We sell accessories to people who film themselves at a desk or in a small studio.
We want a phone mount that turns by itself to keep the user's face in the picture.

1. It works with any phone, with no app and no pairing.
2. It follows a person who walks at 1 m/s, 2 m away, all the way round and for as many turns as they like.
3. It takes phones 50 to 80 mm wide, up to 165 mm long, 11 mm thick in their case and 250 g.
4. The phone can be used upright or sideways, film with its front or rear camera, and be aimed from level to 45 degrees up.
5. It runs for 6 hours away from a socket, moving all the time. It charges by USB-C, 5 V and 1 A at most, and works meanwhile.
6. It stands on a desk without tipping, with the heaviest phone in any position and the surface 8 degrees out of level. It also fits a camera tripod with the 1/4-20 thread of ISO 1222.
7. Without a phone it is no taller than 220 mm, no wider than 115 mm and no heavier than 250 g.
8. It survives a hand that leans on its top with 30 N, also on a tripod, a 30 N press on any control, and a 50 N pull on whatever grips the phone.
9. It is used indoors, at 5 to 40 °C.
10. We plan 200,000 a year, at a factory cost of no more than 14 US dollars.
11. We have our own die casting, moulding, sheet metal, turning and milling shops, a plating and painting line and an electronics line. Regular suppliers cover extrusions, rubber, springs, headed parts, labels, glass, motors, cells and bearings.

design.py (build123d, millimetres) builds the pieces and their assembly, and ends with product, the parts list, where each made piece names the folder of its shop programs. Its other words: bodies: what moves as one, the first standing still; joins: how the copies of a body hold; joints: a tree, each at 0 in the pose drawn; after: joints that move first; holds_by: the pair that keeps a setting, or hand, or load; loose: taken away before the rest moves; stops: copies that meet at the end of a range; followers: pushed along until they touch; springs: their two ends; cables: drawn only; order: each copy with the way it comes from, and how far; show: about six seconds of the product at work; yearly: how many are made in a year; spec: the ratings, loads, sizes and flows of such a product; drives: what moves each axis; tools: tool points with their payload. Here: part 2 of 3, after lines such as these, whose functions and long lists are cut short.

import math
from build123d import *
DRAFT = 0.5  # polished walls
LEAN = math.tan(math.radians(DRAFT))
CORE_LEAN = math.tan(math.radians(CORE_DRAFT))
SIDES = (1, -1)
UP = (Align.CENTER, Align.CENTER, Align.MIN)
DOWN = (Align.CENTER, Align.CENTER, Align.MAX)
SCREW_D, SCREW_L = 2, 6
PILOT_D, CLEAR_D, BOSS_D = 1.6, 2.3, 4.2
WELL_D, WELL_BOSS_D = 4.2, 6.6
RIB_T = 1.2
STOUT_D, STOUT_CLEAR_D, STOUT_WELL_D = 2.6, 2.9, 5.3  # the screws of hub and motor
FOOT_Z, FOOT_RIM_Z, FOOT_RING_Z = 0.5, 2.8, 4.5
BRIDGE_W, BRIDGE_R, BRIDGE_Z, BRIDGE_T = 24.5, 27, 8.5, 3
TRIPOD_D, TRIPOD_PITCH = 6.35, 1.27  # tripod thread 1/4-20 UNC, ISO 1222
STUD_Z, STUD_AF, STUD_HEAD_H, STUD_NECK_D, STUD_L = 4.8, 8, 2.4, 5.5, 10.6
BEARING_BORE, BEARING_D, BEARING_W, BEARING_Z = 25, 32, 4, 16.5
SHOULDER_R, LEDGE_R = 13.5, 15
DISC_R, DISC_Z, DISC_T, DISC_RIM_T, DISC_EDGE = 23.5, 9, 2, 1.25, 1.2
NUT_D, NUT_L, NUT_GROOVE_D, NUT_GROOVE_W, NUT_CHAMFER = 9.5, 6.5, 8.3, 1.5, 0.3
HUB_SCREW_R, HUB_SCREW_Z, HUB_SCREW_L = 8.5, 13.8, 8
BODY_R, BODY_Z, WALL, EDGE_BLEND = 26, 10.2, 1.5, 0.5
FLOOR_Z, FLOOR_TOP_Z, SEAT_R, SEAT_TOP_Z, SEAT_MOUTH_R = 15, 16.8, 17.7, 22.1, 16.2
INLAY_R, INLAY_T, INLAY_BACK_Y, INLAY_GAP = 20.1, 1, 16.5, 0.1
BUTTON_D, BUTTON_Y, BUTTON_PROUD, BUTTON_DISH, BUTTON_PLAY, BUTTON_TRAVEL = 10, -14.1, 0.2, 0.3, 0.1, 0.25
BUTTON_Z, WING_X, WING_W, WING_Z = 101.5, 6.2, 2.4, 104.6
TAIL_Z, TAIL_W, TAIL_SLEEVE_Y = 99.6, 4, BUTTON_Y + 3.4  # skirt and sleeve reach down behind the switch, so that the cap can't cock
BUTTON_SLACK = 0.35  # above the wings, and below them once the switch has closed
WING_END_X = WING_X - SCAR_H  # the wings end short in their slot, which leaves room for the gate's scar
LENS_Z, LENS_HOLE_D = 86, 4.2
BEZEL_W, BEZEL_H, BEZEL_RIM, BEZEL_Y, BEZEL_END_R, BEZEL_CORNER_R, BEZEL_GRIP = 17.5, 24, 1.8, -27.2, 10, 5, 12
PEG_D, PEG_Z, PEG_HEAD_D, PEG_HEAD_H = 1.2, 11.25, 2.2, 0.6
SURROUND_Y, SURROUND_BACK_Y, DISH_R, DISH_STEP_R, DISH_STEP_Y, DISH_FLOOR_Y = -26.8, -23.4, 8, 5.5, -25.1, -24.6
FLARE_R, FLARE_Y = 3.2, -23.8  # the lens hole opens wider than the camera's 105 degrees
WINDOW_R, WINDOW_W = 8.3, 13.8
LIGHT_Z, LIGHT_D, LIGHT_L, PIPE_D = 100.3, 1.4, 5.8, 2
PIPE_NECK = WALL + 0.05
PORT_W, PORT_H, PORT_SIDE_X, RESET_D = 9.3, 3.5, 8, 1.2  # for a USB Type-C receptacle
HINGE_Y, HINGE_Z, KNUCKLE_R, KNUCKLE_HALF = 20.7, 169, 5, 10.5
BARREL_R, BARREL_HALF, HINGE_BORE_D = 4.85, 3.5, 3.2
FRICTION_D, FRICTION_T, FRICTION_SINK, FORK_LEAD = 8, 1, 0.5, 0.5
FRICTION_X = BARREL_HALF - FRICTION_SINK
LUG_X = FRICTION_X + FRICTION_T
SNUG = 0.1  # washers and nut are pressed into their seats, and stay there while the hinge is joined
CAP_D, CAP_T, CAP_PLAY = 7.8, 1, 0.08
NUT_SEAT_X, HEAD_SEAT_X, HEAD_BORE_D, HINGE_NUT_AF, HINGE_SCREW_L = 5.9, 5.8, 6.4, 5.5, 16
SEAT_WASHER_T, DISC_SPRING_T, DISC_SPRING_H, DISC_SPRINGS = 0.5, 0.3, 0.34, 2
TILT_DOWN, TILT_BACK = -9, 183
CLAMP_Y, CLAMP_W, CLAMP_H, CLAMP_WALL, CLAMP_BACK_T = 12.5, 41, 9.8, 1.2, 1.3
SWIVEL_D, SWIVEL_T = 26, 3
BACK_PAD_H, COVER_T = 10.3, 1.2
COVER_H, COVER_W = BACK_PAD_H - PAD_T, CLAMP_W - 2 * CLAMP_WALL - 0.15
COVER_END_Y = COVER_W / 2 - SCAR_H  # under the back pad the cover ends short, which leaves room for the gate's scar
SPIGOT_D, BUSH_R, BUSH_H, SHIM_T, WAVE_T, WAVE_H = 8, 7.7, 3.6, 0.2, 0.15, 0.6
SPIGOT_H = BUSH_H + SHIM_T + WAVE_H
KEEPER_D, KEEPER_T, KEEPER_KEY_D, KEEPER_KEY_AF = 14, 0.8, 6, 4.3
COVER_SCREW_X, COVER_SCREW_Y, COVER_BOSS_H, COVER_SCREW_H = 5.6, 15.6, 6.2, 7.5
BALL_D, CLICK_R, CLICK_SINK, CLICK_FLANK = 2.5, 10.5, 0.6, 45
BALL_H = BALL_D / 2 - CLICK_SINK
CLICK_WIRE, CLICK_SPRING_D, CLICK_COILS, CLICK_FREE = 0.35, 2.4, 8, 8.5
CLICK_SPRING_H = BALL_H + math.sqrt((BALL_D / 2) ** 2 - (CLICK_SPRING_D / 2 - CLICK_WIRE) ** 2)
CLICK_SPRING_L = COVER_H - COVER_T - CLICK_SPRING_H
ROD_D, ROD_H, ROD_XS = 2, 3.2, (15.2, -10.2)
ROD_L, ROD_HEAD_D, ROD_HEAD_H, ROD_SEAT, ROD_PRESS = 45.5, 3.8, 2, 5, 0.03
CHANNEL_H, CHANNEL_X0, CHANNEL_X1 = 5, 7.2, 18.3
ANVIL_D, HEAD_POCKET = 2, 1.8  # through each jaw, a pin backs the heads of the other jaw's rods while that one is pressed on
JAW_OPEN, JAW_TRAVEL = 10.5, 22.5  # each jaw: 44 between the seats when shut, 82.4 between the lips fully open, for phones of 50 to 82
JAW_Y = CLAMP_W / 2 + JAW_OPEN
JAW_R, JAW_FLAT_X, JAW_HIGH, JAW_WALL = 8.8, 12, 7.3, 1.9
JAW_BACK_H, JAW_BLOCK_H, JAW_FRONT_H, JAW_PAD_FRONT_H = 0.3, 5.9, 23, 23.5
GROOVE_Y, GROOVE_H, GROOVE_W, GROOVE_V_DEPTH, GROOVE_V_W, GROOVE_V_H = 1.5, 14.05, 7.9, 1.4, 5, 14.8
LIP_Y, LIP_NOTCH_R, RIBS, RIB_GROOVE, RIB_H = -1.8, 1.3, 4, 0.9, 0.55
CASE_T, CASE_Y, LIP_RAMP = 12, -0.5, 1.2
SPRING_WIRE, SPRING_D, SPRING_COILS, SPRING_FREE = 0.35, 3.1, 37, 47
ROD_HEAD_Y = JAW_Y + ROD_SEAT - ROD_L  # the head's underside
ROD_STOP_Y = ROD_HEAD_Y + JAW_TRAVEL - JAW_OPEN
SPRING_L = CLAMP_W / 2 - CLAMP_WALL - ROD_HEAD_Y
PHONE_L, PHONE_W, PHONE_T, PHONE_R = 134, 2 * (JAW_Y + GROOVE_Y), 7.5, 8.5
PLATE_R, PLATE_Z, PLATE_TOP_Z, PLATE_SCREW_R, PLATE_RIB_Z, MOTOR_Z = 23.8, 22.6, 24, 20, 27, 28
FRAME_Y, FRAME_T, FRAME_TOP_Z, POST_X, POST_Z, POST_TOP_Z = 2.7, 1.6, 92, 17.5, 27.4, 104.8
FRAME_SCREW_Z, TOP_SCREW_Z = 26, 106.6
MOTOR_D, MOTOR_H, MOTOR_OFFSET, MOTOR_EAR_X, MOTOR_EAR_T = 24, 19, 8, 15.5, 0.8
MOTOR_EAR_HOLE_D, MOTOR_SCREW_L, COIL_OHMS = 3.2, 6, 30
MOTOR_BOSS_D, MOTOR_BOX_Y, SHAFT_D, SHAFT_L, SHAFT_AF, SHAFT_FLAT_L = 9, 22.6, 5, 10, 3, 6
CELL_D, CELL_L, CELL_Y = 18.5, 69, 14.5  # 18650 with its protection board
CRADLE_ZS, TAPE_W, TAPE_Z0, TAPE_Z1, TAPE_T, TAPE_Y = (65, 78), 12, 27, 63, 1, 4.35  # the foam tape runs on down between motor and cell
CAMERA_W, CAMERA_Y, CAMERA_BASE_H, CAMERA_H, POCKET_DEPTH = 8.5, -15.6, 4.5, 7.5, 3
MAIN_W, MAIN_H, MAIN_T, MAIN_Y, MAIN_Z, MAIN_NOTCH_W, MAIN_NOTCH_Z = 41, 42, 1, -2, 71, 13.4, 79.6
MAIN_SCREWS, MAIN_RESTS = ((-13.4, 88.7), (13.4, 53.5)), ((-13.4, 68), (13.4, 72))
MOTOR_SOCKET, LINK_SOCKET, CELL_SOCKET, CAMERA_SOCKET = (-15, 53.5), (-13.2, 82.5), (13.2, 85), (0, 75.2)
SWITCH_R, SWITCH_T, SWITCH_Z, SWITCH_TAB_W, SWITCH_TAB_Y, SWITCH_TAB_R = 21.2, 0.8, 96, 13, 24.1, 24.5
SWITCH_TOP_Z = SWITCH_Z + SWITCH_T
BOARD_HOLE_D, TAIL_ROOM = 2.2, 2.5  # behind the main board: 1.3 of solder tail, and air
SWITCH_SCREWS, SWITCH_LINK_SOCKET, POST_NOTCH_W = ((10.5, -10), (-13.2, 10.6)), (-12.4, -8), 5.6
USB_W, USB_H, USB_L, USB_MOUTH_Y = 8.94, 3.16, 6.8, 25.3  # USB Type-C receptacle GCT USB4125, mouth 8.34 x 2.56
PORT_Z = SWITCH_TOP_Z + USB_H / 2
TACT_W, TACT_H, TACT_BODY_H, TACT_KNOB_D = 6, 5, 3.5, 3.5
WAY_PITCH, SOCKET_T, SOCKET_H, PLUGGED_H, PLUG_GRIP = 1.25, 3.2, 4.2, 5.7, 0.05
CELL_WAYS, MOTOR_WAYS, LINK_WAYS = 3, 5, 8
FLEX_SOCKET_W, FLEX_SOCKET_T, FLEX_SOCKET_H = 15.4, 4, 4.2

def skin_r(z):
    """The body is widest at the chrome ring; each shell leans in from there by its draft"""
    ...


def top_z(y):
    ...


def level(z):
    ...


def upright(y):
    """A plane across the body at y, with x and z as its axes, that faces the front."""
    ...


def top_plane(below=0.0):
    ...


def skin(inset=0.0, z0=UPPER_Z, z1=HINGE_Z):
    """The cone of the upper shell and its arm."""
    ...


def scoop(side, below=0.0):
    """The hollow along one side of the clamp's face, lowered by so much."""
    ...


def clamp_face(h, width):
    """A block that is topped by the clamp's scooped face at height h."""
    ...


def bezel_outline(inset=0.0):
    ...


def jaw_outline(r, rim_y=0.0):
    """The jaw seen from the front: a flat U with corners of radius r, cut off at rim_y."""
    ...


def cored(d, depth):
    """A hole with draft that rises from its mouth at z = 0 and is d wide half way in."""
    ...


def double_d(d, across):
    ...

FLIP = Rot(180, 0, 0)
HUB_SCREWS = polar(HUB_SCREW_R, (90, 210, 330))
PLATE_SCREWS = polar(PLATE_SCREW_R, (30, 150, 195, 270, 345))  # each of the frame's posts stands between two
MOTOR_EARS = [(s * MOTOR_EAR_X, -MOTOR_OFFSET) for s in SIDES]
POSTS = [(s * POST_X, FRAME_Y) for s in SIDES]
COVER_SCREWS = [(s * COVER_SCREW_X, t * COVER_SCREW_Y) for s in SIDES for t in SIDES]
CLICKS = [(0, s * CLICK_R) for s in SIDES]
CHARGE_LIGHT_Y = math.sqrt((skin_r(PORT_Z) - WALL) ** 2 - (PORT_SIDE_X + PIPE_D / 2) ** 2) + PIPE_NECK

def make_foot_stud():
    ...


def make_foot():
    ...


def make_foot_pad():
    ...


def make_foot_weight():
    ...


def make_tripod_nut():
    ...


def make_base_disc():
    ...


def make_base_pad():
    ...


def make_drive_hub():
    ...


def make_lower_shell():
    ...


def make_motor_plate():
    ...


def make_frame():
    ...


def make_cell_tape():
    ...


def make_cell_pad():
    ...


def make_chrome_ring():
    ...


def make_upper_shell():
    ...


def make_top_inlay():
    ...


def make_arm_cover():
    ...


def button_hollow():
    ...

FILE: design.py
def make_button():
    stem_z, face = SWITCH_TOP_Z + TACT_H, top_plane(-BUTTON_PROUD)
    dish_r = ((BUTTON_D / 2 - EDGE_BLEND) ** 2 + BUTTON_DISH**2) / (2 * BUTTON_DISH)
    middle = Vector(0, BUTTON_Y, top_z(BUTTON_Y) + BUTTON_PROUD)
    with BuildPart() as button:
        with Locations((0, BUTTON_Y, WING_Z)):  # two wings keep it from turning, and captive under the inlay
            Box(2 * WING_END_X, WING_W, 4, align=UP)
        split(bisect_by=top_plane(INLAY_T + BUTTON_SLACK), keep=Keep.BOTTOM)
        with Locations((0, BUTTON_Y, WING_Z)):
            Cone(BUTTON_D / 2 - 0.05, BUTTON_D / 2, WING_Z - TAIL_Z, align=DOWN)
            Cone(BUTTON_D / 2, BUTTON_D / 2 - 0.05, 5, align=UP)
        split(bisect_by=face, keep=Keep.BOTTOM)
        fillet(button.faces().sort_by(Axis.Z)[-1].edges(), 0.3)
        with Locations(middle + face.z_dir * (dish_r - BUTTON_DISH)):
            Sphere(dish_r, rotation=(90, 0, 0), mode=Mode.SUBTRACT)
        add(button_hollow(), mode=Mode.SUBTRACT)
        with BuildSketch(level(TAIL_Z)):  # only the tail reaches past the switch
            with Locations((0, BUTTON_Y)):
                Circle(BUTTON_D)
                Rectangle(TAIL_W, BUTTON_D, align=(Align.CENTER, Align.MIN), mode=Mode.SUBTRACT)
        extrude(amount=BUTTON_Z - TAIL_Z, mode=Mode.SUBTRACT)
        with Locations((0, BUTTON_Y, stem_z)):
            Cone(1, 1.1, top_z(BUTTON_Y) - 0.8 - stem_z, align=UP)
    return button.part


def bezel_solid(peg_end_y):
    """The bezel, with pegs that reach to peg_end_y."""
    with BuildPart() as bezel:
        with BuildSketch(upright(BEZEL_Y)):
            add(bezel_outline())
        extrude(amount=-4)
        fillet(bezel.edges().group_by(Axis.Y)[0], 0.8)
        with BuildSketch(upright(BEZEL_Y + 4)):  # the opening narrows to the front and traps the lens surround
            add(bezel_outline(BEZEL_RIM - 4 * math.tan(math.radians(BEZEL_GRIP))))
        extrude(amount=4, taper=BEZEL_GRIP, mode=Mode.SUBTRACT)
        add(skin(), mode=Mode.SUBTRACT)
        with BuildSketch(upright(peg_end_y)):
            with Locations(*[(0, LENS_Z + s * PEG_Z) for s in SIDES]):
                Circle(PEG_D / 2)
        extrude(amount=peg_end_y - BEZEL_Y - 0.9)
    return bezel.part


PEG_SEAT_Y = WALL - skin_r(LENS_Z + PEG_Z) + 0.03


def make_bezel():
    with BuildPart() as bezel:
        add(bezel_solid(PEG_SEAT_Y))
        for s in SIDES:  # the heat-staked heads
            with BuildSketch(upright(PEG_SEAT_Y + PEG_HEAD_H)):
                with Locations((0, LENS_Z + s * PEG_Z)):
                    Circle(PEG_HEAD_D / 2)
            extrude(amount=PEG_HEAD_H + (1 - s) * PEG_Z * LEAN)
    return bezel.part


def make_lens_surround():
    axis = Axis((0, 0, LENS_Z), (0, 1, 0))
    with BuildPart() as surround:
        with BuildSketch(upright(BEZEL_Y + 4)):
            add(bezel_outline(BEZEL_RIM + 0.04 - 4 * math.tan(math.radians(BEZEL_GRIP))))
        extrude(amount=BEZEL_Y + 4 - SURROUND_Y, taper=BEZEL_GRIP)
        add(skin(), mode=Mode.SUBTRACT)
        with BuildSketch(upright(SURROUND_BACK_Y)):  # the plug in the shell's window
            with Locations((0, LENS_Z)):
                Circle(WINDOW_R - 0.1)
                Rectangle(WINDOW_W - 0.2, BEZEL_H, mode=Mode.INTERSECT)
        extrude(amount=SURROUND_BACK_Y - SURROUND_Y - 0.5)
        with BuildSketch(level(LENS_Z)):  # the dish, and the bevel behind it
            Polygon((0, SURROUND_Y), (DISH_R, SURROUND_Y), (DISH_STEP_R, DISH_STEP_Y), (FLARE_R, DISH_FLOOR_Y), (LENS_HOLE_D / 2, FLARE_Y), (LENS_HOLE_D / 2, SURROUND_BACK_Y), (0, SURROUND_BACK_Y), align=None)
            Polygon((DISH_STEP_R, SURROUND_BACK_Y), (WINDOW_R, SURROUND_BACK_Y), (WINDOW_R, SURROUND_BACK_Y - 1.2), align=None)
        revolve(axis=axis, mode=Mode.SUBTRACT)
    return surround.part


def make_light_pipe():
    """Its tip is at z = 0; the facet turns the light of a lamp that lies at -y along the pipe."""
    with BuildPart() as pipe:
        with BuildSketch(Plane.XZ):
            Polygon((0, 0), (LIGHT_D / 2 - 0.2, 0), (LIGHT_D / 2 - 0.07, 0.25), (LIGHT_D / 2 - 0.07, PIPE_NECK), (PIPE_D / 2, PIPE_NECK), (LIGHT_D / 2, LIGHT_L + 0.6), (0, LIGHT_L + 0.6), align=None)
        revolve(axis=Axis.Z)
        split(bisect_by=Plane((0, 0, LIGHT_L), z_dir=(0, 1, 1)), keep=Keep.BOTTOM)
    return pipe.part


def main_board_outline():
    with BuildSketch() as outline:
        Rectangle(MAIN_W, MAIN_H)
        with Locations((0, MAIN_NOTCH_Z - MAIN_Z)):
            Rectangle(MAIN_NOTCH_W, MAIN_H, align=(Align.CENTER, Align.MIN), mode=Mode.SUBTRACT)
        fillet(outline.vertices(), 1)
    return outline.sketch


def switch_board_outline():
    with BuildSketch() as outline:
        Circle(SWITCH_R)
        Rectangle(SWITCH_TAB_W, SWITCH_TAB_Y, align=(Align.CENTER, Align.MIN))
        Circle(SWITCH_TAB_R, mode=Mode.INTERSECT)
        with Locations(*[(x * (1 + POST_NOTCH_W / POST_X / 2), y) for x, y in POSTS]):
            SlotCenterToCenter(POST_NOTCH_W, POST_NOTCH_W, mode=Mode.SUBTRACT)
    return outline.sketch


def make_main_board():
    with BuildPart() as board:
        with BuildSketch():
            add(main_board_outline())
            with Locations(*[(x, z - MAIN_Z) for x, z in MAIN_SCREWS]):
                Circle(BOARD_HOLE_D / 2, mode=Mode.SUBTRACT)
        extrude(amount=MAIN_T)
    return board.part


def make_switch_board():
    with BuildPart() as board:
        with BuildSketch():
            add(switch_board_outline())
            with Locations(*SWITCH_SCREWS):
                Circle(BOARD_HOLE_D / 2, mode=Mode.SUBTRACT)
        extrude(amount=SWITCH_T)
    return board.part


# ---------------------------------------------------------------- swivel and clamp: z points at the phone, y along the jaws' travel

def make_swivel():
    hinge_h, dimple = CLAMP_Y - HINGE_Y, CLICK_SINK + BALL_D / 2 * (1 / math.cos(math.radians(CLICK_FLANK)) - 1)
    with BuildPart() as swivel:
        Cylinder(SWIVEL_D / 2, SWIVEL_T, align=DOWN)
        fillet(swivel.edges().group_by(Axis.Z)[0], 0.3)
        with BuildSketch(Plane.XZ):
            Polygon((0, 0), (SPIGOT_D / 2, 0), (SPIGOT_D / 2 - 0.04, SPIGOT_H - 0.3), (SPIGOT_D / 2 - 0.34, SPIGOT_H), (0, SPIGOT_H), align=None)
        revolve(axis=Axis.Z)
        with BuildSketch(level(SPIGOT_H)):
            add(double_d(KEEPER_KEY_D - 0.2, KEEPER_KEY_AF - 0.2))
        extrude(amount=KEEPER_T - 0.2)
        for s in SIDES:  # the fork
            with BuildSketch(Plane.YZ.offset(s * LUG_X)):
                with Locations((0, hinge_h)):
                    Circle(KNUCKLE_R)
                Polygon((-KNUCKLE_R, hinge_h), (KNUCKLE_R, hinge_h), (KNUCKLE_R + 0.05, 0.5 - SWIVEL_T), (-KNUCKLE_R - 0.05, 0.5 - SWIVEL_T), align=None)
            extrude(amount=s * (KNUCKLE_HALF - LUG_X))
        with BuildSketch(Plane.XZ):  # the fork's lead-in
            Polygon(*[(s * x, h) for s in SIDES for x, h in ((LUG_X, hinge_h - KNUCKLE_R + 2 * FORK_LEAD), (LUG_X + FORK_LEAD, hinge_h - KNUCKLE_R))[::-s]], align=None)
        extrude(amount=KNUCKLE_R, both=True, mode=Mode.SUBTRACT)
        with BuildSketch(Plane.XZ):  # the slot's draft; the hinge screw draws the lugs in, flat onto the washers
            Polygon(*[(s * (LUG_X + (-SWIVEL_T - 0.5 - h) * CORE_LEAN), h) for s, h in ((1, -SWIVEL_T - 0.5), (1, hinge_h - KNUCKLE_R - 1), (-1, hinge_h - KNUCKLE_R - 1), (-1, -SWIVEL_T - 0.5))], align=None)
        extrude(amount=KNUCKLE_R + 1, both=True, mode=Mode.SUBTRACT)
        with Locations(Location((0, 0, hinge_h), (0, 90, 0))):
            Cylinder(HINGE_BORE_D / 2, SWIVEL_D, mode=Mode.SUBTRACT)
        for s in SIDES:
            with BuildSketch(Plane.YZ.offset(s * KNUCKLE_HALF)):
                with Locations((0, hinge_h)):
                    Circle(CAP_D / 2)
            extrude(amount=-s * CAP_T, mode=Mode.SUBTRACT)
        with BuildSketch(Plane.YZ.offset(NUT_SEAT_X)):
            with Locations((0, hinge_h)):
                RegularPolygon((HINGE_NUT_AF - SNUG) / 2, 6, major_radius=False)
        extrude(amount=KNUCKLE_HALF, mode=Mode.SUBTRACT)
        for x, d in ((KNUCKLE_HALF - CAP_T, HEAD_BORE_D), (CAP_T - KNUCKLE_HALF, HEAD_BORE_D + 0.6), (-HEAD_SEAT_X, HINGE_BORE_D + 0.6)):  # lead-ins for nut, springs and screw
            with Locations(Location((x, 0, hinge_h), (0, math.copysign(90, x), 0))):
                Cone(d / 2 - 0.6, d / 2, 0.6, align=DOWN, mode=Mode.SUBTRACT)
        with BuildSketch(Plane.YZ.offset(-HEAD_SEAT_X)):
            with Locations((0, hinge_h)):
                Circle(HEAD_BORE_D / 2)
        extrude(amount=-KNUCKLE_HALF, mode=Mode.SUBTRACT)
        with BuildSketch():  # cores behind the lugs
            with Locations(*[(s * 7.1, 0) for s in SIDES]):
                RectangleRounded(3.6, 6.4, 1.2)
        extrude(amount=-SWIVEL_T + 0.2, mode=Mode.SUBTRACT)
        with PolarLocations(CLICK_R, 4):
            Cone(0, dimple / math.tan(math.radians(CLICK_FLANK)), dimple, align=DOWN, mode=Mode.SUBTRACT)
        with Locations(Pos(0, 0, SPIGOT_H + KEEPER_T) * FLIP):
            add(cored(2.3, 7), mode=Mode.SUBTRACT)
    return swivel.part


def make_hinge_cap():
    with BuildPart() as cap:
        Cylinder(CAP_D / 2 - CAP_PLAY, CAP_T, align=UP)
        chamfer(cap.edges().filter_by(GeomType.CIRCLE), 0.15)
    return cap.part


def make_keeper():
    with BuildPart() as keeper:
        with BuildSketch():
            Circle(KEEPER_D / 2)
            add(double_d(KEEPER_KEY_D, KEEPER_KEY_AF), mode=Mode.SUBTRACT)
        extrude(amount=KEEPER_T)
    return keeper.part


def rod_channels(turn):
    """The greased bores for the rods of one jaw: walled on both sides of the heads, narrower round the springs, close at the rod."""
    inner = CLAMP_W / 2 - CLAMP_WALL
    with BuildPart() as channels:
        for x in ROD_XS:
            for r, y0, y1 in ((ROD_HEAD_D / 2 + 0.1, -inner, ROD_STOP_Y), (SPRING_D / 2 + 0.1, ROD_STOP_Y, inner)):
                with BuildSketch(upright(y1)):
                    with Locations((x, ROD_H)):
                        Circle(r)
                        Rectangle(2 * r, CHANNEL_H - ROD_H, align=(Align.CENTER, Align.MIN))
                extrude(amount=y1 - y0)
            for r, y in ((ROD_HEAD_D / 2 + 0.1, -inner), (ROD_D / 2 + 0.1, CLAMP_W / 2 + 1)):
                with BuildSketch(upright(y)):
                    with Locations((x, ROD_H)):
                        Circle(r)
                extrude(amount=CLAMP_WALL + 1)
    return channels.part.rotate(Axis.Z, turn)


def make_clamp_body():
    inner = CLAMP_W - 2 * CLAMP_WALL
    with BuildPart() as body:
        with BuildSketch(level(CLAMP_H).rotated((180, 0, 0))):
            RectangleRounded(CLAMP_W, CLAMP_W, 0.6)
        extrude(amount=CLAMP_H, taper=DRAFT)
        with BuildSketch(level(CLAMP_BACK_T)):
            Rectangle(inner, inner)
        extrude(amount=CLAMP_H, taper=-DRAFT, mode=Mode.SUBTRACT)
        add([scoop(s) for s in SIDES], mode=Mode.SUBTRACT)
        with BuildSketch(level(CLAMP_BACK_T)):
            with Locations(*[(s * (CHANNEL_X0 + CHANNEL_X1) / 2, 0) for s in SIDES]):
                Rectangle(CHANNEL_X1 - CHANNEL_X0, inner + 1)
        extrude(amount=CHANNEL_H - CLAMP_BACK_T, taper=1)
        for places, d, h in (([(0, 0)], 2 * BUSH_R, BUSH_H), (COVER_SCREWS, BOSS_D + 0.2, COVER_BOSS_H), (CLICKS, BALL_D + 2 * RIB_T + 0.2, COVER_BOSS_H)):
            with BuildSketch(level(CLAMP_BACK_T)):
                with Locations(*places):
                    Circle(d / 2)
            extrude(amount=h - CLAMP_BACK_T, taper=1)
        with Locations((0, 0, CLAMP_BACK_T)):  # webs from the bush to the ball towers
            Box(3.4, 2 * CLICK_R, BUSH_H - CLAMP_BACK_T - 0.2, align=UP)
        add([rod_channels(turn) for turn in (0, 180)], mode=Mode.SUBTRACT)
        with BuildSketch(Plane.XZ):
            Polygon((0, 0), (SPIGOT_D / 2 + 0.42, 0), (SPIGOT_D / 2 + 0.12, 0.3), (SPIGOT_D / 2 + 0.08, BUSH_H), (0, BUSH_H), align=None)
        revolve(axis=Axis.Z, mode=Mode.SUBTRACT)
        with Locations(*CLICKS):
            Cone(BALL_D / 2 + 0.08, BALL_D / 2 + 0.15, COVER_BOSS_H, align=UP, mode=Mode.SUBTRACT)
        with Locations(*[Pos(x, y, COVER_BOSS_H) * FLIP for x, y in COVER_SCREWS]):
            add(cored(PILOT_D, COVER_BOSS_H - 1), mode=Mode.SUBTRACT)
    return body.part


def make_clamp_cover():
    rib_h = ROD_H + ROD_HEAD_D / 2 + 0.1
    with BuildPart() as cover:
        add(clamp_face(COVER_H, COVER_W))
        add(clamp_face(COVER_H - COVER_T, CLAMP_W), mode=Mode.SUBTRACT)
        with BuildSketch(level(rib_h)):  # ribs that keep the rods' heads in their channels
            with Locations(*[(s * x, 0) for x in ROD_XS for s in SIDES]):
                Rectangle(RIB_T, COVER_W - 1)
        extrude(amount=COVER_H - rib_h, taper=-1)
        with Locations(*[(x, y, COVER_BOSS_H) for x, y in COVER_SCREWS]):
            Cylinder(WELL_BOSS_D / 2 - 0.1, COVER_H - COVER_BOSS_H, align=UP)
        add([scoop(s, CLAMP_H - COVER_H) for s in SIDES], mode=Mode.SUBTRACT)
        with Locations((0, 0, COVER_H)):
            Box(CLAMP_W, CLAMP_W, 2, align=UP, mode=Mode.SUBTRACT)
        with Locations(*[(x, y, COVER_SCREW_H) for x, y in COVER_SCREWS]):
            Cylinder(WELL_D / 2, 3, align=UP, mode=Mode.SUBTRACT)
            Cylinder(CLEAR_D / 2, 3, align=DOWN, mode=Mode.SUBTRACT)
        split(bisect_by=upright(COVER_END_Y), keep=Keep.TOP)
    return cover.part


def make_back_pad():
    with BuildPart() as pad:
        add(clamp_face(BACK_PAD_H, COVER_W))
        add(clamp_face(COVER_H, CLAMP_W), mode=Mode.SUBTRACT)
    return pad.part


def phone_groove(more=0.0):
    """Across the jaw: the seat of a bare phone's edge, with a V for its buttons."""
    half, y = GROOVE_W / 2 + more, GROOVE_Y + more
    side = [(LIP_Y - 1, half + 2.2), (y - 1.4, half + 0.2), (y - 0.2, half), (y, half - 0.2), (y, GROOVE_V_W / 2)]
    with BuildPart() as groove:
        with BuildSketch(Plane.YZ):
            Polygon(*[(v, GROOVE_H + h) for v, h in side], *[(y + GROOVE_V_DEPTH, GROOVE_V_H + s * 0.3) for s in SIDES], *[(v, GROOVE_H - h) for v, h in side[::-1]], align=None)
        extrude(amount=CLAMP_W, both=True)
    return groove.part


def case_seat():
    """A thicker phone rests on the pad's rim, which leans it back, behind the ears of the lip."""
    tip_h = BACK_PAD_H + CASE_T + 0.2
    with BuildPart() as seat:
        with BuildSketch(Plane.YZ):
            Polygon((CASE_Y / 2, GROOVE_H + GROOVE_W / 2), (CASE_Y, tip_h - LIP_RAMP), (LIP_Y, tip_h), (LIP_Y - 1, tip_h), (LIP_Y - 1, GROOVE_H + GROOVE_W / 2), align=None)
        extrude(amount=CLAMP_W, both=True)
    return seat.part


def jaw_trough():
    """The room for the pad; its floor has draft toward the rim."""
    with BuildPart() as trough:
        with BuildSketch(level(JAW_BLOCK_H - 1)):
            add(jaw_outline(JAW_R - JAW_WALL))
        extrude(amount=JAW_FRONT_H)
        split(bisect_by=Plane((0, JAW_HIGH - JAW_WALL, JAW_BLOCK_H), z_dir=(0, -CORE_LEAN, 1)), keep=Keep.TOP)
    return trough.part


def make_jaw():
    """The rim is y = 0."""
    with BuildPart() as jaw:
        with BuildSketch(level(JAW_BACK_H)):
            add(jaw_outline(JAW_R))
        extrude(amount=JAW_FRONT_H - JAW_BACK_H)
        with BuildSketch(upright(0).rotated((0, 0, 180))):  # draft on both ends
            with Locations((0, (JAW_BACK_H + JAW_FRONT_H) / 2)):
                Rectangle(2 * CLAMP_W, JAW_FRONT_H - JAW_BACK_H)
        extrude(amount=JAW_R, taper=1, mode=Mode.INTERSECT)
        add(jaw_trough(), mode=Mode.SUBTRACT)
        add(phone_groove(0.4), mode=Mode.SUBTRACT)
        with BuildSketch(upright(0).rotated((0, 0, 180))):  # the core between the rods
            with Locations((0, ROD_H)):
                RectangleRounded(-2 * ROD_XS[1] - ROD_HEAD_D - 2 * RIB_T, 2.8, 0.8)
        extrude(amount=JAW_HIGH - JAW_WALL, taper=1, mode=Mode.SUBTRACT)
        with Locations(*[Location((-x, 0, ROD_H), (-90, 0, 0)) for x in ROD_XS]):  # in line with the other jaw's rods
            Cone(ROD_HEAD_D / 2 + 0.2, ROD_HEAD_D / 2 + 0.15, HEAD_POCKET, align=UP, mode=Mode.SUBTRACT)
            add(cored(ANVIL_D, JAW_HIGH), mode=Mode.SUBTRACT)
        with Locations(*[Location((x, 0, ROD_H), (-90, 0, 0)) for x in ROD_XS]):
            Cylinder((ROD_D - ROD_PRESS) / 2, ROD_SEAT, align=UP, mode=Mode.SUBTRACT)
            Cone(ROD_D / 2 + 0.3, ROD_D / 2 - 0.1, 0.4, align=UP, mode=Mode.SUBTRACT)
    return jaw.part


def make_jaw_pad():
    r = JAW_R - JAW_WALL
    with BuildPart() as pad:
        with BuildSketch(level(JAW_BLOCK_H)):
            add(jaw_outline(r))
        extrude(amount=GROOVE_H - JAW_BLOCK_H)
        with BuildSketch(level(GROOVE_H)):  # the lip that reaches over the phone's face
            add(jaw_outline(r, LIP_Y))
            add(jaw_outline(LIP_NOTCH_R, LIP_Y), mode=Mode.SUBTRACT)
        extrude(amount=JAW_PAD_FRONT_H - GROOVE_H)
        add([phone_groove(), case_seat()], mode=Mode.SUBTRACT)
        with BuildSketch(Plane.YZ):
            Polygon((LIP_Y, JAW_PAD_FRONT_H - 0.3), (LIP_Y + 0.3, JAW_PAD_FRONT_H), (LIP_Y, JAW_PAD_FRONT_H), align=None)
        extrude(amount=CLAMP_W, both=True, mode=Mode.SUBTRACT)
        with BuildSketch(level(JAW_PAD_FRONT_H)):  # grooves between the ribs
            for k in range(RIBS - 1, 0, -1):
                groove_r = LIP_NOTCH_R + k * (r - LIP_NOTCH_R) / RIBS
                add(jaw_outline(groove_r + RIB_GROOVE / 2, LIP_Y - 1))
                add(jaw_outline(groove_r - RIB_GROOVE / 2, LIP_Y - 1), mode=Mode.SUBTRACT)
        extrude(amount=-RIB_H, taper=35, mode=Mode.SUBTRACT)
    return pad.part


def make_guide_rod():
    """The head's underside is z = 0; the far end is knurled."""
    with BuildPart() as rod:
        Cylinder(ROD_HEAD_D / 2, ROD_HEAD_H, align=DOWN)
        fillet(rod.edges().group_by(Axis.Z)[0], 0.3)
        Cylinder(ROD_D / 2, ROD_L, align=UP)
        chamfer(rod.edges().group_by(Axis.Z)[-1], 0.3)
    return rod.part


def ring(outside, bore, length):
    with BuildPart() as part:
        with BuildSketch():
            Circle(outside / 2)
            Circle(bore / 2, mode=Mode.SUBTRACT)
        extrude(amount=length)
    return part.part


def make_jaw_spring():
    return ring(SPRING_D, SPRING_D - 2 * SPRING_WIRE, SPRING_L)


def make_click_spring():
    return ring(CLICK_SPRING_D, CLICK_SPRING_D - 2 * CLICK_WIRE, CLICK_SPRING_L)


# ---------------------------------------------------------------- bought parts

def pan_screw(d, length, head_d, head_h, point, tip_d):
    with BuildPart() as screw:
        with BuildSketch(Plane.XZ):
            Polygon((0, -length), (tip_d / 2, -length), (d / 2, point - length), (d / 2, 0), (head_d / 2, 0), (head_d / 2, 0.55 * head_h), (0.33 * head_d, head_h), (0, head_h), align=None)
        revolve(axis=Axis.Z)
        with BuildSketch(level(head_h)):
            Rectangle(0.55 * head_d, 0.13 * head_d)
            Rectangle(0.13 * head_d, 0.55 * head_d)
        extrude(amount=-0.55 * head_h, mode=Mode.SUBTRACT)
    return screw.part


def make_screw():
    return pan_screw(SCREW_D, SCREW_L, 3.8, 1.66, 1.6, 0.4)


def stout_screw(length):
    return pan_screw(STOUT_D, length, 4.9, 2.16, 2.08, 0.5)


def make_swivel_screw():
    return pan_screw(2.9, 6.5, 5.5, 2.41, 2.32, 0.6)


def make_hinge_screw():
    return pan_screw(3, HINGE_SCREW_L, 5.6, 2.4, 0.36, 2.3)


def make_hinge_nut():
    with BuildPart() as nut:
        with BuildSketch():
            RegularPolygon(HINGE_NUT_AF / 2, 6, major_radius=False)
        extrude(amount=2.4)
        Cylinder(1.5, 2.4, align=UP, mode=Mode.SUBTRACT)
    return nut.part


def make_disc_spring():
    with BuildPart() as disc:
        with BuildSketch(Plane.XZ):  # at its working height
            Polygon((3, 0), (3, DISC_SPRING_T), (1.6, DISC_SPRING_H), (1.6, DISC_SPRING_H - DISC_SPRING_T), align=None)
        revolve(axis=Axis.Z)
    return disc.part


def make_wave_washer():
    turns = [math.radians(10 * i) for i in range(36)]
    wave = (WAVE_H - WAVE_T) / 2
    rims = [Edge.make_spline([(r * math.cos(a), r * math.sin(a), wave + wave * math.cos(3 * a)) for a in turns], periodic=True) for r in (SPIGOT_D / 2 + 0.1, KEEPER_D / 2)]
    with BuildPart() as washer:
        extrude(Face.make_surface_from_curves(*rims), amount=WAVE_T, dir=(0, 0, 1))
    return washer.part


def make_ball():
    with BuildPart() as ball:
        Sphere(BALL_D / 2)
    return ball.part


def make_motor():
    """Its face is z = 0, the can stands above it and the shaft points down."""
    with BuildPart() as motor:
        with Locations((0, -MOTOR_OFFSET)):
            Cylinder(MOTOR_D / 2, MOTOR_H, align=UP)
        fillet(motor.edges().group_by(Axis.Z)[-1], 0.8)
        with BuildSketch():
            with Locations((0, -MOTOR_OFFSET)):
                SlotCenterToCenter(2 * MOTOR_EAR_X, 6)
            with Locations(*MOTOR_EARS):
                Circle(MOTOR_EAR_HOLE_D / 2, mode=Mode.SUBTRACT)
        extrude(amount=MOTOR_EAR_T)
        Cylinder(MOTOR_BOSS_D / 2, 1.5, align=DOWN)
        Cylinder(SHAFT_D / 2 + 0.05, 12, mode=Mode.SUBTRACT)
    return motor.part

def make_motor_wire_cover():
    with BuildPart() as cover:
        with Locations((0, -MOTOR_BOX_Y, 1.5)):
            Box(10, 6, MOTOR_H - 2.5, align=(Align.CENTER, Align.MIN, Align.MIN))
        fillet(cover.edges().filter_by(Axis.Z), 1)
        with Locations((0, -MOTOR_OFFSET)):
            Cylinder(MOTOR_D / 2, MOTOR_H, align=UP, mode=Mode.SUBTRACT)
    return cover.part


def make_motor_shaft():
    with BuildPart() as shaft:
        with Locations((0, 0, -SHAFT_L)):
            Cylinder(SHAFT_D / 2, SHAFT_L + 5.5, align=UP)
        chamfer(shaft.edges().group_by(Axis.Z)[0], 0.4)
        with Locations(*[(0, s * (SHAFT_AF + SHAFT_D) / 2, -SHAFT_L) for s in SIDES]):
            Box(SHAFT_D, SHAFT_D, SHAFT_FLAT_L, align=UP, mode=Mode.SUBTRACT)
    return shaft.part


def make_cell():
    with BuildPart() as cell:
        Cylinder(CELL_D / 2, CELL_L, align=UP)
        fillet(cell.edges().filter_by(GeomType.CIRCLE), 0.8)
    return cell.part


def make_camera():
    with BuildPart() as camera:
        Box(CAMERA_W, CAMERA_W, CAMERA_BASE_H, align=UP)
        Cylinder(3.5, CAMERA_H, align=UP)
        with Locations((0, 0, CAMERA_H)):
            Cylinder(1.4, 0.8, align=DOWN, mode=Mode.SUBTRACT)
    return camera.part


def make_camera_lens():
    with BuildPart() as lens:
        Cylinder(1.4, 0.8, align=UP)
        fillet(lens.edges().group_by(Axis.Z)[-1], 0.5)
    return lens.part


def socket(ways):
    """Shrouded 1.25 mm header, with the slot for its plug's key."""
    wide = (ways - 1) * WAY_PITCH + 3
    with BuildPart() as part:
        Box(wide, SOCKET_T, SOCKET_H, align=UP)
        with Locations((0, 0, 1.2)):
            Box(wide - 1, SOCKET_T - 1, SOCKET_H, align=UP, mode=Mode.SUBTRACT)
        with Locations((0, SOCKET_T / 2, 2)):
            Box(1.2, 2, SOCKET_H, align=UP, mode=Mode.SUBTRACT)
    return part.part


def plug(ways):
    wide = (ways - 1) * WAY_PITCH + 3
    with BuildPart() as part:
        with Locations((0, 0, 1.2)):
            Box(wide - 1 + PLUG_GRIP, SOCKET_T - 1, SOCKET_H - 1.2, align=UP)
        with Locations((0, 0, SOCKET_H)):
            Box(wide, SOCKET_T - 0.6, PLUGGED_H - SOCKET_H, align=UP)
        with Locations((0, SOCKET_T / 2 - 0.5, 2.2)):
            Box(1, 0.8, SOCKET_H - 2.2, align=UP)
    return part.part


def make_flex_socket():
    with BuildPart() as part:
        Box(FLEX_SOCKET_W, FLEX_SOCKET_T, FLEX_SOCKET_H, align=UP)
        with Locations((0, 0, FLEX_SOCKET_H)):
            Box(12.6, 0.5, 3, align=DOWN, mode=Mode.SUBTRACT)
    return part.part


def make_usb_socket():
    """It lies on z = 0 with its mouth at y = 0."""
    with BuildPart() as usb:
        with BuildSketch(upright(0)):
            with Locations((0, USB_H / 2)):
                RectangleRounded(USB_W, USB_H, 1.3)
        extrude(amount=USB_L)
        with BuildSketch(upright(0)):
            with Locations((0, USB_H / 2)):
                SlotOverall(8.34, 2.56)
        extrude(amount=6.2, mode=Mode.SUBTRACT)
        with Locations((0, -1.7, USB_H / 2)):
            Box(6.7, 4.6, 0.7, align=(Align.CENTER, Align.MAX, Align.CENTER))
    return usb.part


def make_power_switch():
    side = TACT_W / 2
    with BuildPart() as switch:
        Box(TACT_W, TACT_W, TACT_BODY_H, align=UP)
        with Locations(*[(s * (side + 0.7), t * 2.25) for s in SIDES for t in SIDES]):
            Box(1.6, 0.7, 0.3, align=UP)
        with Locations((0, 0, TACT_BODY_H)):
            Cylinder(TACT_KNOB_D / 2 + 0.1, 0.8 + BUTTON_TRAVEL, align=DOWN, mode=Mode.SUBTRACT)
    return switch.part


def make_switch_plunger():
    with BuildPart() as plunger:
        with Locations((0, 0, TACT_H)):
            Cylinder(TACT_KNOB_D / 2, TACT_H - TACT_BODY_H + 0.8, align=DOWN)
        chamfer(plunger.edges().group_by(Axis.Z)[-1], 0.15)
    return plunger.part


def make_phone_screen():
    with BuildPart() as screen:
        with BuildSketch(level(PHONE_T - 0.4)):
            RectangleRounded(PHONE_L - 5.6, PHONE_W - 5.6, PHONE_R - 2.8)
            with Locations((-PHONE_L / 2, 0)):
                RectangleRounded(14, 28.5, 3, mode=Mode.SUBTRACT)
        extrude(amount=0.4)
    return screen.part


def make_phone():
    with BuildPart() as phone:
        with BuildSketch():
            RectangleRounded(PHONE_L, PHONE_W, PHONE_R)
        extrude(amount=PHONE_T)
        fillet(phone.edges().filter_by(Axis.Z, reverse=True), 0.6)
        add(make_phone_screen(), mode=Mode.SUBTRACT)
        with BuildSketch(Plane.YZ.offset(PHONE_L / 2)):
            with Locations((0, PHONE_T / 2)):
                SlotOverall(8.4, 2.5)
            with Locations(*[(y, PHONE_T / 2) for y in (-15.5, -13, -7.4, 7.4, 13, 15.6, 18.2, 20.8)]):
                Circle(0.75)
        extrude(amount=-2, mode=Mode.SUBTRACT)
        with BuildSketch(upright(-PHONE_W / 2)):  # side keys
            for x, length in ((-42.5, 4.5), (-30.5, 9), (-19, 9)):
                with Locations((x, PHONE_T / 2 + 0.3)):
                    SlotOverall(length, 1.8)
        extrude(amount=0.4)
        with Locations((4 - PHONE_L / 2, 6, PHONE_T)):  # front camera
            Cylinder(1.1, 0.2, align=DOWN, mode=Mode.SUBTRACT)
    return phone.part


# ---------------------------------------------------------------- places

HOME = Location()
CLAMP = Pos(0, CLAMP_Y, HINGE_Z) * Rot(90, 0, 0)
JAWS = [CLAMP * Rot(0, 0, turn) for turn in (0, 180)]
RODS = [jaw * Pos(x, ROD_HEAD_Y, ROD_H) * Rot(-90, 0, 0) for jaw in JAWS for x in ROD_XS]
MAIN_FRONT_Y = MAIN_Y - MAIN_T


def on_hinge(x):
    """On the tilt axis, with z pointing away from the middle."""
    return Pos(x, HINGE_Y, HINGE_Z) * Rot(0, math.copysign(90, x), 0)


def on_main(x, z):
    return Pos(x, MAIN_FRONT_Y, z) * Rot(90, 0, 0)


AT_CELL_SOCKET = Pos(CELL_SOCKET[0], MAIN_Y, CELL_SOCKET[1]) * Rot(-90, 0, 0) * Rot(0, 0, 90)
AT_LINK_SOCKETS = [on_main(*LINK_SOCKET), Pos(*SWITCH_LINK_SOCKET, SWITCH_Z) * FLIP]

if __name__ == "__main__":
    screw, motor_screw, hinge_cap, light_pipe, ball = make_screw(), stout_screw(MOTOR_SCREW_L), make_hinge_cap(), make_light_pipe(), make_ball()
    hub_screw = stout_screw(HUB_SCREW_L)
    jaw, jaw_pad, guide_rod, jaw_spring, click_spring = make_jaw(), make_jaw_pad(), make_guide_rod(), make_jaw_spring(), make_click_spring()
    friction_washer, disc_spring, link_socket, link_plug = ring(FRICTION_D, 3.2, FRICTION_T), make_disc_spring(), socket(LINK_WAYS), plug(LINK_WAYS)
    assembly = Compound(children=[
        HOME * make_foot(),  # Foot-1
        Pos(0, 0, STUD_Z) * make_foot_stud(),  # Foot stud-1
        HOME * make_foot_pad(),  # Foot pad-1
        Pos(0, 0, FOOT_Z) * make_foot_weight(),  # Foot weight-1
        HOME * make_base_disc(),  # Base disc-1
        Pos(0, 0, DISC_Z) * make_tripod_nut(),  # Tripod nut-1
        Pos(0, 0, BRIDGE_Z) * make_base_pad(),  # Base pad-1
        HOME * make_drive_hub(),  # Drive hub-1
        *[Pos(x, y, HUB_SCREW_Z) * FLIP * hub_screw for x, y in HUB_SCREWS],  # Hub screw
        Pos(0, 0, BEARING_Z) * ring(2 * SHOULDER_R, BEARING_BORE, BEARING_W),  # Bearing inner ring-1
        Pos(0, 0, BEARING_Z) * ring(BEARING_D, 2 * SHOULDER_R + 0.5, BEARING_W),  # Bearing outer ring-1
        HOME * make_lower_shell(),  # Lower shell-1
        HOME * make_motor_plate(),  # Motor plate-1
        *[Pos(x, y, FLOOR_Z) * FLIP * screw for x, y in PLATE_SCREWS],  # Plate screw
        Pos(0, 0, MOTOR_Z) * make_motor(),  # Motor-1
        Pos(0, 0, MOTOR_Z) * make_motor_wire_cover(),  # Motor wire cover-1
        Pos(0, 0, MOTOR_Z) * make_motor_shaft(),  # Motor shaft-1
        *[Pos(x, y, MOTOR_Z + MOTOR_EAR_T) * motor_screw for x, y in MOTOR_EARS],  # Motor screw
        HOME * make_frame(),  # Frame-1
        *[Pos(x, y, FRAME_SCREW_Z) * FLIP * screw for x, y in POSTS],  # Frame screw
        Pos(0, TAPE_Y, (TAPE_Z0 + TAPE_Z1) / 2) * Rot(-90, 0, 0) * make_cell_tape(),  # Cell tape-1
        Pos(0, CELL_Y, PLATE_TOP_Z) * make_cell(),  # Cell-1
        Pos(0, CELL_Y, PLATE_TOP_Z + CELL_L) * make_cell_pad(),  # Cell pad-1
        Pos(0, MAIN_Y, MAIN_Z) * Rot(90, 0, 0) * make_main_board(),  # Main board-1
        *[on_main(x, z) * screw for x, z in MAIN_SCREWS],  # Main board screw
        on_main(*MOTOR_SOCKET) * socket(MOTOR_WAYS),  # Motor socket-1
        on_main(*MOTOR_SOCKET) * plug(MOTOR_WAYS),  # Motor plug-1
        AT_CELL_SOCKET * socket(CELL_WAYS),  # Cell socket-1
        AT_CELL_SOCKET * plug(CELL_WAYS),  # Cell plug-1
        *[place * link_socket for place in AT_LINK_SOCKETS],  # Link socket
        *[place * link_plug for place in AT_LINK_SOCKETS],  # Link plug
        on_main(*CAMERA_SOCKET) * make_flex_socket(),  # Camera socket-1
        Pos(0, CAMERA_Y, LENS_Z) * Rot(90, 0, 0) * make_camera(),  # Camera-1
        Pos(0, CAMERA_Y - CAMERA_H + 0.8, LENS_Z) * Rot(90, 0, 0) * make_camera_lens(),  # Camera lens-1
        HOME * make_chrome_ring(),  # Chrome ring-1
        HOME * make_upper_shell(),  # Upper shell-1
        *[Pos(x, y, TOP_SCREW_Z) * screw for x, y in POSTS],  # Top screw
        HOME * make_lens_surround(),  # Lens surround-1
        HOME * make_bezel(),  # Bezel-1
        Pos(0, -skin_r(LIGHT_Z), LIGHT_Z) * Rot(90, 180, 0) * light_pipe,  # Light pipe-1
        Pos(PORT_SIDE_X, CHARGE_LIGHT_Y, PORT_Z) * Rot(90, 0, 0) * light_pipe,  # Charge light pipe-1
        Pos(0, 0, SWITCH_Z) * make_switch_board(),  # Switch board-1
        *[Pos(x, y, SWITCH_Z) * FLIP * screw for x, y in SWITCH_SCREWS],  # Switch board screw
        Pos(0, USB_MOUTH_Y, SWITCH_TOP_Z) * make_usb_socket(),  # USB socket-1
        Pos(0, BUTTON_Y, SWITCH_TOP_Z) * make_power_switch(),  # Power switch-1
        Pos(0, BUTTON_Y, SWITCH_TOP_Z) * make_switch_plunger(),  # Switch plunger-1
        HOME * make_button(),  # Button-1
        HOME * make_top_inlay(),  # Top inlay-1
        HOME * make_arm_cover(),  # Arm cover-1
        CLAMP * make_swivel(),  # Swivel-1
        *[on_hinge(s * FRICTION_X) * friction_washer for s in SIDES],  # Friction washer
        on_hinge(NUT_SEAT_X) * make_hinge_nut(),  # Hinge nut-1
        on_hinge(-HEAD_SEAT_X) * ring(6, 3.2, SEAT_WASHER_T),  # Seat washer-1
        *[on_hinge(-HEAD_SEAT_X - SEAT_WASHER_T - k * DISC_SPRING_T) * disc_spring for k in range(DISC_SPRINGS)],  # Disc spring
        on_hinge(-HEAD_SEAT_X - SEAT_WASHER_T - (DISC_SPRINGS - 1) * DISC_SPRING_T - DISC_SPRING_H) * make_hinge_screw(),  # Hinge screw-1
        *[on_hinge(s * (KNUCKLE_HALF - CAP_T)) * hinge_cap for s in SIDES],  # Hinge cap
        CLAMP * make_clamp_body(),  # Clamp body-1
        CLAMP * Pos(0, 0, BUSH_H) * ring(KEEPER_D, SPIGOT_D + 0.1, SHIM_T),  # Shim-1
        CLAMP * Pos(0, 0, BUSH_H + SHIM_T) * make_wave_washer(),  # Wave washer-1
        CLAMP * Pos(0, 0, SPIGOT_H) * make_keeper(),  # Keeper-1
        CLAMP * Pos(0, 0, SPIGOT_H + KEEPER_T) * make_swivel_screw(),  # Swivel screw-1
        *[CLAMP * Pos(x, y, BALL_H) * ball for x, y in CLICKS],  # Click ball
        *[CLAMP * Pos(x, y, CLICK_SPRING_H) * click_spring for x, y in CLICKS],  # Click spring
        *[place * guide_rod for place in RODS],  # Guide rod
        *[place * jaw_spring for place in RODS],  # Jaw spring
        *[place * Pos(0, JAW_Y, 0) * jaw for place in JAWS],  # Jaw
        *[place * Pos(0, JAW_Y, 0) * jaw_pad for place in JAWS],  # Jaw pad
        CLAMP * make_clamp_cover(),  # Clamp cover-1
        *[CLAMP * Pos(x, y, COVER_SCREW_H) * screw for x, y in COVER_SCREWS],  # Cover screw
        CLAMP * make_back_pad(),  # Back pad-1
        CLAMP * Pos(0, 0, BACK_PAD_H) * make_phone(),  # Phone-1
        CLAMP * Pos(0, 0, BACK_PAD_H) * make_phone_screen(),  # Phone screen-1
    ])


def copies(name, count):
    return [f"{name}-{k + 1}" for k in range(count)]


def made(name, material, finish, **more):
    return {name: {"folder": name.lower().replace(" ", "_"), "material": material, "finish": finish, **more}}


def bought(name, sold_as, material, finish, grams, **more):
    return {name: {"bought": sold_as, "material": material, "finish": finish, "grams": grams, **more}}


def ways(count):
    return [(k - (count - 1) / 2) * WAY_PITCH for k in range(count)]


def wire(d, colour, *points):
    return {"d": d, "finish": f"{colour} plastic", "through": [["head", list(at), list(along)] for at, along in points]}


def put(names, way=None, travel=None):
    return {"put": [names] if isinstance(names, str) else names, **({"from": list(way), "travel": travel} if way else {})}


ABOVE, BELOW, FRONT, BACK, RIGHT, LEFT = (0, 0, 1), (0, 0, -1), (0, -1, 0), (0, 1, 0), (1, 0, 0), (-1, 0, 0)
WHITE, GREY = "#ecebf0 plastic", "#5c5c5e rubber"
PLUG_Y = MAIN_FRONT_Y - PLUGGED_H
BEARING = f"deep groove ball bearing 6705, {BEARING_BORE} x {BEARING_D} x {BEARING_W}, shielded"
MOTOR = f"geared stepper motor 24BYJ48, 5 V, four phases of {COIL_OHMS} ohm, 0.04 N m at 5 V, 1:64 with slip clutch, can 24 mm, shaft 5 mm"
CAMERA = "camera module 2 MP, fixed focus, 105 degrees, 2.8 V, with 24-way flexible cable"
SWITCH = "tactile switch 6 x 6 x 5, surface mount, 3.4 N"
PHONE = "phone 134 x 65 x 7.5"
SCREW_SETS = {"Plate screw": len(PLATE_SCREWS), "Frame screw": 2, "Main board screw": 2, "Switch board screw": 2, "Top screw": 2, "Cover screw": 4}
HINGE = [0, HINGE_Y, HINGE_Z]
JAW_NAMES = ("top jaw", "bottom jaw")


def at(place, *point):
    return list((place * Pos(*point)).position)


product = {
    "name": "Auto face-tracking phone mount",
    "yearly": 200000,
    "pieces": {
        **made("Foot", "ABS", WHITE),
        **made("Foot stud", "cold-heading steel C10C", "nickel", threads=[{"male": True, "d": TRIPOD_D, "pitch": TRIPOD_PITCH, "from": [0, 0, BRIDGE_Z - STUD_Z], "to": [0, 0, STUD_L]}]),
        **made("Foot pad", "rubber", GREY),
        **made("Foot weight", "steel", "zinc steel"),
        **made("Base disc", "ABS", WHITE),
        **made("Tripod nut", "brass C360", "brass", threads=[{"male": False, "d": TRIPOD_D, "pitch": TRIPOD_PITCH, "from": [0, 0, 0], "to": [0, 0, NUT_L]}]),
        **made("Base pad", "rubber", GREY),
        **made("Drive hub", "acetal (POM)", "black plastic"),
        **made("Lower shell", "ABS", WHITE),
        **made("Motor plate", "ABS", "dark grey plastic"),
        **made("Frame", "ABS", "dark grey plastic"),
        **made("Cell tape", "foam", "black foam"),
        **made("Cell pad", "foam", "black foam"),
        **made("Chrome ring", "ABS", "chrome"),
        **made("Upper shell", "ABS", WHITE),
        **made("Top inlay", "PC-ABS", "#dcdbe0 plastic"),
        **made("Arm cover", "PC-ABS", "#dcdbe0 plastic"),
        **made("Button", "ABS", WHITE),
        **made("Bezel", "ABS", "chrome", set=True),
        **made("Lens surround", "ABS", WHITE),
        **made("Light pipe", "PC", "#3aa0e8 plastic"),
        **made("Charge light pipe", "PC", "clear", folder="light_pipe"),
        **made("Main board", "FR4", "green"),
        **made("Switch board", "FR4", "green"),
        **made("Swivel", "PC-ABS", WHITE),
        **made("Hinge cap", "ABS", WHITE),
        **made("Keeper", "stainless steel 304", "stainless steel"),
        **made("Clamp body", "ABS", WHITE),
        **made("Clamp cover", "ABS", WHITE),
        **made("Back pad", "rubber EPDM", GREY),
        **made("Jaw", "ABS", WHITE),
        **made("Jaw pad", "rubber EPDM", GREY),
        **made("Guide rod", "stainless steel 420", "polished stainless steel"),
        **made("Jaw spring", "spring steel", "steel"),
        **made("Click spring", "spring steel", "steel"),
        **{name: {"bought": f"TAPPING {SCREW_D}x{SCREW_L}"} for name in SCREW_SETS},
        "Hub screw": {"bought": f"TAPPING {STOUT_D}x{HUB_SCREW_L}"},
        "Motor screw": {"bought": f"TAPPING {STOUT_D}x{MOTOR_SCREW_L}"},
        "Swivel screw": {"bought": "TAPPING 2.9x6.5"},
        "Hinge screw": {"bought": f"ISO7045 M3x{HINGE_SCREW_L}"},
        "Hinge nut": {"bought": "ISO4032 M3"},  # the screw has a nylon locking patch; screw and nut both turn with the fork
        "Click ball": {"bought": f"BALL {BALL_D}"},
        **bought("Bearing inner ring", BEARING, "steel", "steel", 2.6),
        **bought("Bearing outer ring", BEARING, "steel", "steel", 4.5),
        **bought("Friction washer", "plastic washer 3.2 x 8 x 1, nylon", "PA6", "white plastic", 0.05),
        **bought("Seat washer", "small washer ISO 7092 M3, 3.2 x 6 x 0.5", "steel", "zinc steel", 0.08),
        **bought("Disc spring", "disc spring 6 x 3.2 x 0.3, 0.45 free, 119 N", "spring steel", "blackened spring steel", 0.05, flexible=True),
        **bought("Shim", "shim ring DIN 988 8 x 14 x 0.2", "steel", "steel", 0.16),
        **bought("Wave washer", "wave spring washer 8 x 14 x 0.15, for 8 mm shaft, 25 N", "spring steel", "bright steel", 0.12, flexible=True),
        **bought("Motor", MOTOR, "steel", "zinc steel", 25),
        **bought("Motor wire cover", MOTOR, "ABS", "blue plastic", 1),
        **bought("Motor shaft", MOTOR, "brass", "brass", 2),
        **bought("Cell", "built-in lithium-ion cell 18650, 3.7 V 2200 mAh, with protection board, thermistor and three leads, 18.5 x 69", "steel", "#2f6fc0 plastic", 44),
        **bought("Camera", CAMERA, "PC", "black plastic", 0.9),
        **bought("Camera lens", CAMERA, "glass", "#101820 glass", 0.02),
        **{k: v for name, count in (("Motor", MOTOR_WAYS), ("Cell", CELL_WAYS), ("Link", LINK_WAYS)) for part in ("socket", "plug")
           for k, v in bought(f"{name} {part}", f"keyed connector {part}, 1.25 mm pitch, {count} ways, 1 A", "PA6", "#efe6cf plastic", 0.03 * count).items()},
        **bought("Camera socket", "flexible cable connector, upright, 0.5 mm pitch, 24 ways", "PA6", "#efe6cf plastic", 0.25),
        **bought("USB socket", "USB-C socket GCT USB4125, 6 pins, 6.8 long, 5 V 3 A", "stainless steel", "nickel", 0.7),
        **bought("Power switch", SWITCH, "PA6", "black plastic", 0.25),
        **bought("Switch plunger", SWITCH, "POM", "grey plastic", 0.03),
        **bought("Phone", PHONE, "aluminium", "#1c1c1e paint", 127, prop=True),
        **bought("Phone screen", PHONE, "glass", "#1080d8 paint", 8, prop=True),
    },
    "bodies": {
        "base": ["Foot-1", "Foot stud-1", "Foot pad-1", "Foot weight-1", "Base disc-1", "Tripod nut-1", "Base pad-1", "Drive hub-1", *copies("Hub screw", 3), "Bearing inner ring-1", "Motor shaft-1"],
        "head": ["Lower shell-1", "Bearing outer ring-1", "Motor plate-1", "Motor-1", "Motor wire cover-1", *copies("Motor screw", 2), "Frame-1", "Cell tape-1", "Cell-1", "Cell pad-1", "Main board-1", "Motor socket-1", "Motor plug-1",
                 "Cell socket-1", "Cell plug-1", *copies("Link socket", 2), *copies("Link plug", 2), "Camera socket-1", "Camera-1", "Camera lens-1", "Chrome ring-1", "Upper shell-1",
                 "Lens surround-1", "Bezel-1", "Light pipe-1", "Charge light pipe-1", "Switch board-1", "USB socket-1", "Power switch-1", "Top inlay-1", "Arm cover-1", *copies("Friction washer", 2),
                 *[c for name, count in SCREW_SETS.items() if name != "Cover screw" for c in copies(name, count)]],
        "button": ["Button-1", "Switch plunger-1"],
        "swivel": ["Swivel-1", "Hinge nut-1", "Seat washer-1", *copies("Disc spring", DISC_SPRINGS), "Hinge screw-1", *copies("Hinge cap", 2), "Wave washer-1", "Keeper-1", "Swivel screw-1"],
        "clamp": ["Clamp body-1", "Shim-1", "Clamp cover-1", *copies("Cover screw", 4), "Back pad-1", *copies("Jaw spring", 4), *copies("Click spring", 2)],
        **{f"ball {k}": [f"Click ball-{k}"] for k in (1, 2)},
        **{name: [f"Jaw-{k + 1}", f"Jaw pad-{k + 1}", f"Guide rod-{2 * k + 1}", f"Guide rod-{2 * k + 2}"] for k, name in enumerate(JAW_NAMES)},
        "phone": ["Phone-1", "Phone screen-1"],
    },
    "joins": [
        ["Foot-1", "Foot stud-1", "overmould"], ["Base disc-1", "Tripod nut-1", "overmould"], ["Base pad-1", "Base disc-1", "glue"],
        ["Foot pad-1", "Foot-1", "glue"], ["Foot weight-1", "Foot-1", "glue"], ["Bearing inner ring-1", "Base disc-1", "press"], ["Bearing outer ring-1", "Lower shell-1", "press"], ["Drive hub-1", "Motor shaft-1", "press"],
        ["Drive hub-1", "Base disc-1", "press"], ["Motor plate-1", "Lower shell-1", "press"], ["Motor-1", "Motor plate-1", "press"],
        ["Cell tape-1", "Frame-1", "glue"], ["Cell tape-1", "Cell-1", "glue"], ["Cell pad-1", "Cell-1", "glue"], ["Camera-1", "Frame-1", "glue"],
        *[[part, "Main board-1", "solder"] for part in ("Motor socket-1", "Cell socket-1", "Link socket-1", "Camera socket-1")],
        *[[part, "Switch board-1", "solder"] for part in ("Link socket-2", "USB socket-1", "Power switch-1")],
        *[[f"{name} plug-{k}", f"{name} socket-{k}", "press"] for name, k in (("Motor", 1), ("Cell", 1), ("Link", 1), ("Link", 2))],
        ["Bezel-1", "Upper shell-1", "stake"], *[[pipe, "Upper shell-1", "glue"] for pipe in ("Light pipe-1", "Charge light pipe-1")],
        ["Top inlay-1", "Upper shell-1", "glue"], ["Arm cover-1", "Upper shell-1", "glue"],
        *[[cap, "Swivel-1", "glue"] for cap in copies("Hinge cap", 2)], ["Hinge nut-1", "Swivel-1", "press"], *[[washer, "Upper shell-1", "press"] for washer in copies("Friction washer", 2)],
        ["Back pad-1", "Clamp cover-1", "glue"], *[[f"Jaw pad-{k}", f"Jaw-{k}", "glue"] for k in (1, 2)],
        *[[f"Guide rod-{k + 1}", f"Jaw-{k // 2 + 1}", "press"] for k in range(4)],
    ],
    "joints": [
        {"name": "pan", "type": "hinge", "on": "base", "moves": "head", "at": [0, 0, BEARING_Z + BEARING_W / 2], "axis": [0, 0, 1]},
        # Both nylon washers rub, squeezed by two nested disc springs: about 0.3 N m against 0.06 from the heaviest phone; one pair is named
        {"name": "tilt", "type": "hinge", "on": "head", "moves": "swivel", "at": HINGE, "axis": [-1, 0, 0], "range": [TILT_DOWN, TILT_BACK], "holds_by": ["Friction washer-1", "Swivel-1"]},
        # Two sprung balls in four dimples pull the roll home with 0.09 N m; the wave washer presses the greased faces, which drag with 0.04; only the friction pair is named
        # The clamp turns at any tilt; a centred phone clears the body only when leant back, or slid up in the jaws
        {"name": "roll", "type": "hinge", "on": "swivel", "moves": "clamp", "at": [0, CLAMP_Y, HINGE_Z], "axis": [0, 1, 0], "after": {"tilt": 30}, "holds_by": ["Shim-1", "Wave washer-1"]},
        *[{"name": name, "type": "slide", "on": "clamp", "moves": name, "at": at(place, 0, CLAMP_W / 2, ROD_H), "axis": [0, 0, s], "range": [-JAW_OPEN, JAW_TRAVEL - JAW_OPEN]}
          for name, place, s in zip(JAW_NAMES, JAWS, SIDES)],
        *[{"name": f"click {k + 1}", "type": "slide", "on": "clamp", "moves": f"ball {k + 1}", "at": at(CLAMP, x, y, BALL_H), "axis": list(FRONT), "range": [0, CLICK_SINK + 0.05]} for k, (x, y) in enumerate(CLICKS)],
        # The button only rests on the switch's plunger, whose dome returns it; the two move as one body
        {"name": "button", "type": "slide", "on": "head", "moves": "button", "at": [0, BUTTON_Y, BUTTON_Z], "axis": list(BELOW), "range": [0, BUTTON_TRAVEL], "holds_by": ["Switch plunger-1", "Power switch-1"]},
        # The jaws grip the phone with 7 N and are pulled open to free it
        {"name": "phone", "type": "slide", "on": "clamp", "moves": "phone", "at": at(CLAMP, 0, 0, GROOVE_H), "axis": list(RIGHT), "range": [0, PHONE_L], "loose": True},
    ],
    "stops": [
        {"joint": "tilt", "at": TILT_DOWN, "between": ["Jaw-2", "Arm cover-1"]}, {"joint": "tilt", "at": TILT_BACK, "between": ["Swivel-1", "Upper shell-1"]},
        *[stop for k, name in enumerate(JAW_NAMES) for stop in ({"joint": name, "at": -JAW_OPEN, "between": [f"Jaw-{k + 1}", "Clamp body-1"]},
                                                                {"joint": name, "at": JAW_TRAVEL - JAW_OPEN, "between": [f"Guide rod-{2 * k + 1}", "Clamp body-1"]})],
    ],
    "followers": [{"joint": f"click {k}", "between": [f"Click ball-{k}", "Swivel-1"], "toward": -1} for k in (1, 2)],
    "springs": [
        *[{"copy": f"Jaw spring-{k + 1}", "from": [JAW_NAMES[k // 2], at(place, 0, 0, 0)], "to": ["clamp", at(place, 0, 0, SPRING_L)]} for k, place in enumerate(RODS)],
        *[{"copy": f"Click spring-{k + 1}", "from": [f"ball {k + 1}", at(CLAMP, x, y, CLICK_SPRING_H)], "to": ["clamp", at(CLAMP, x, y, CLICK_SPRING_H + CLICK_SPRING_L)]} for k, (x, y) in enumerate(CLICKS)],
    ],
    "drives": [{"joint": "pan", "by": ["Motor-1", "Motor shaft-1"], "rated": 0.03, "peak": 0.05, "speed": 42, "brake": False}],
    "tools": [{"on": "Back pad-1", "at": at(CLAMP, 0, 0, GROOVE_H), "payload_kg": 0.25}],
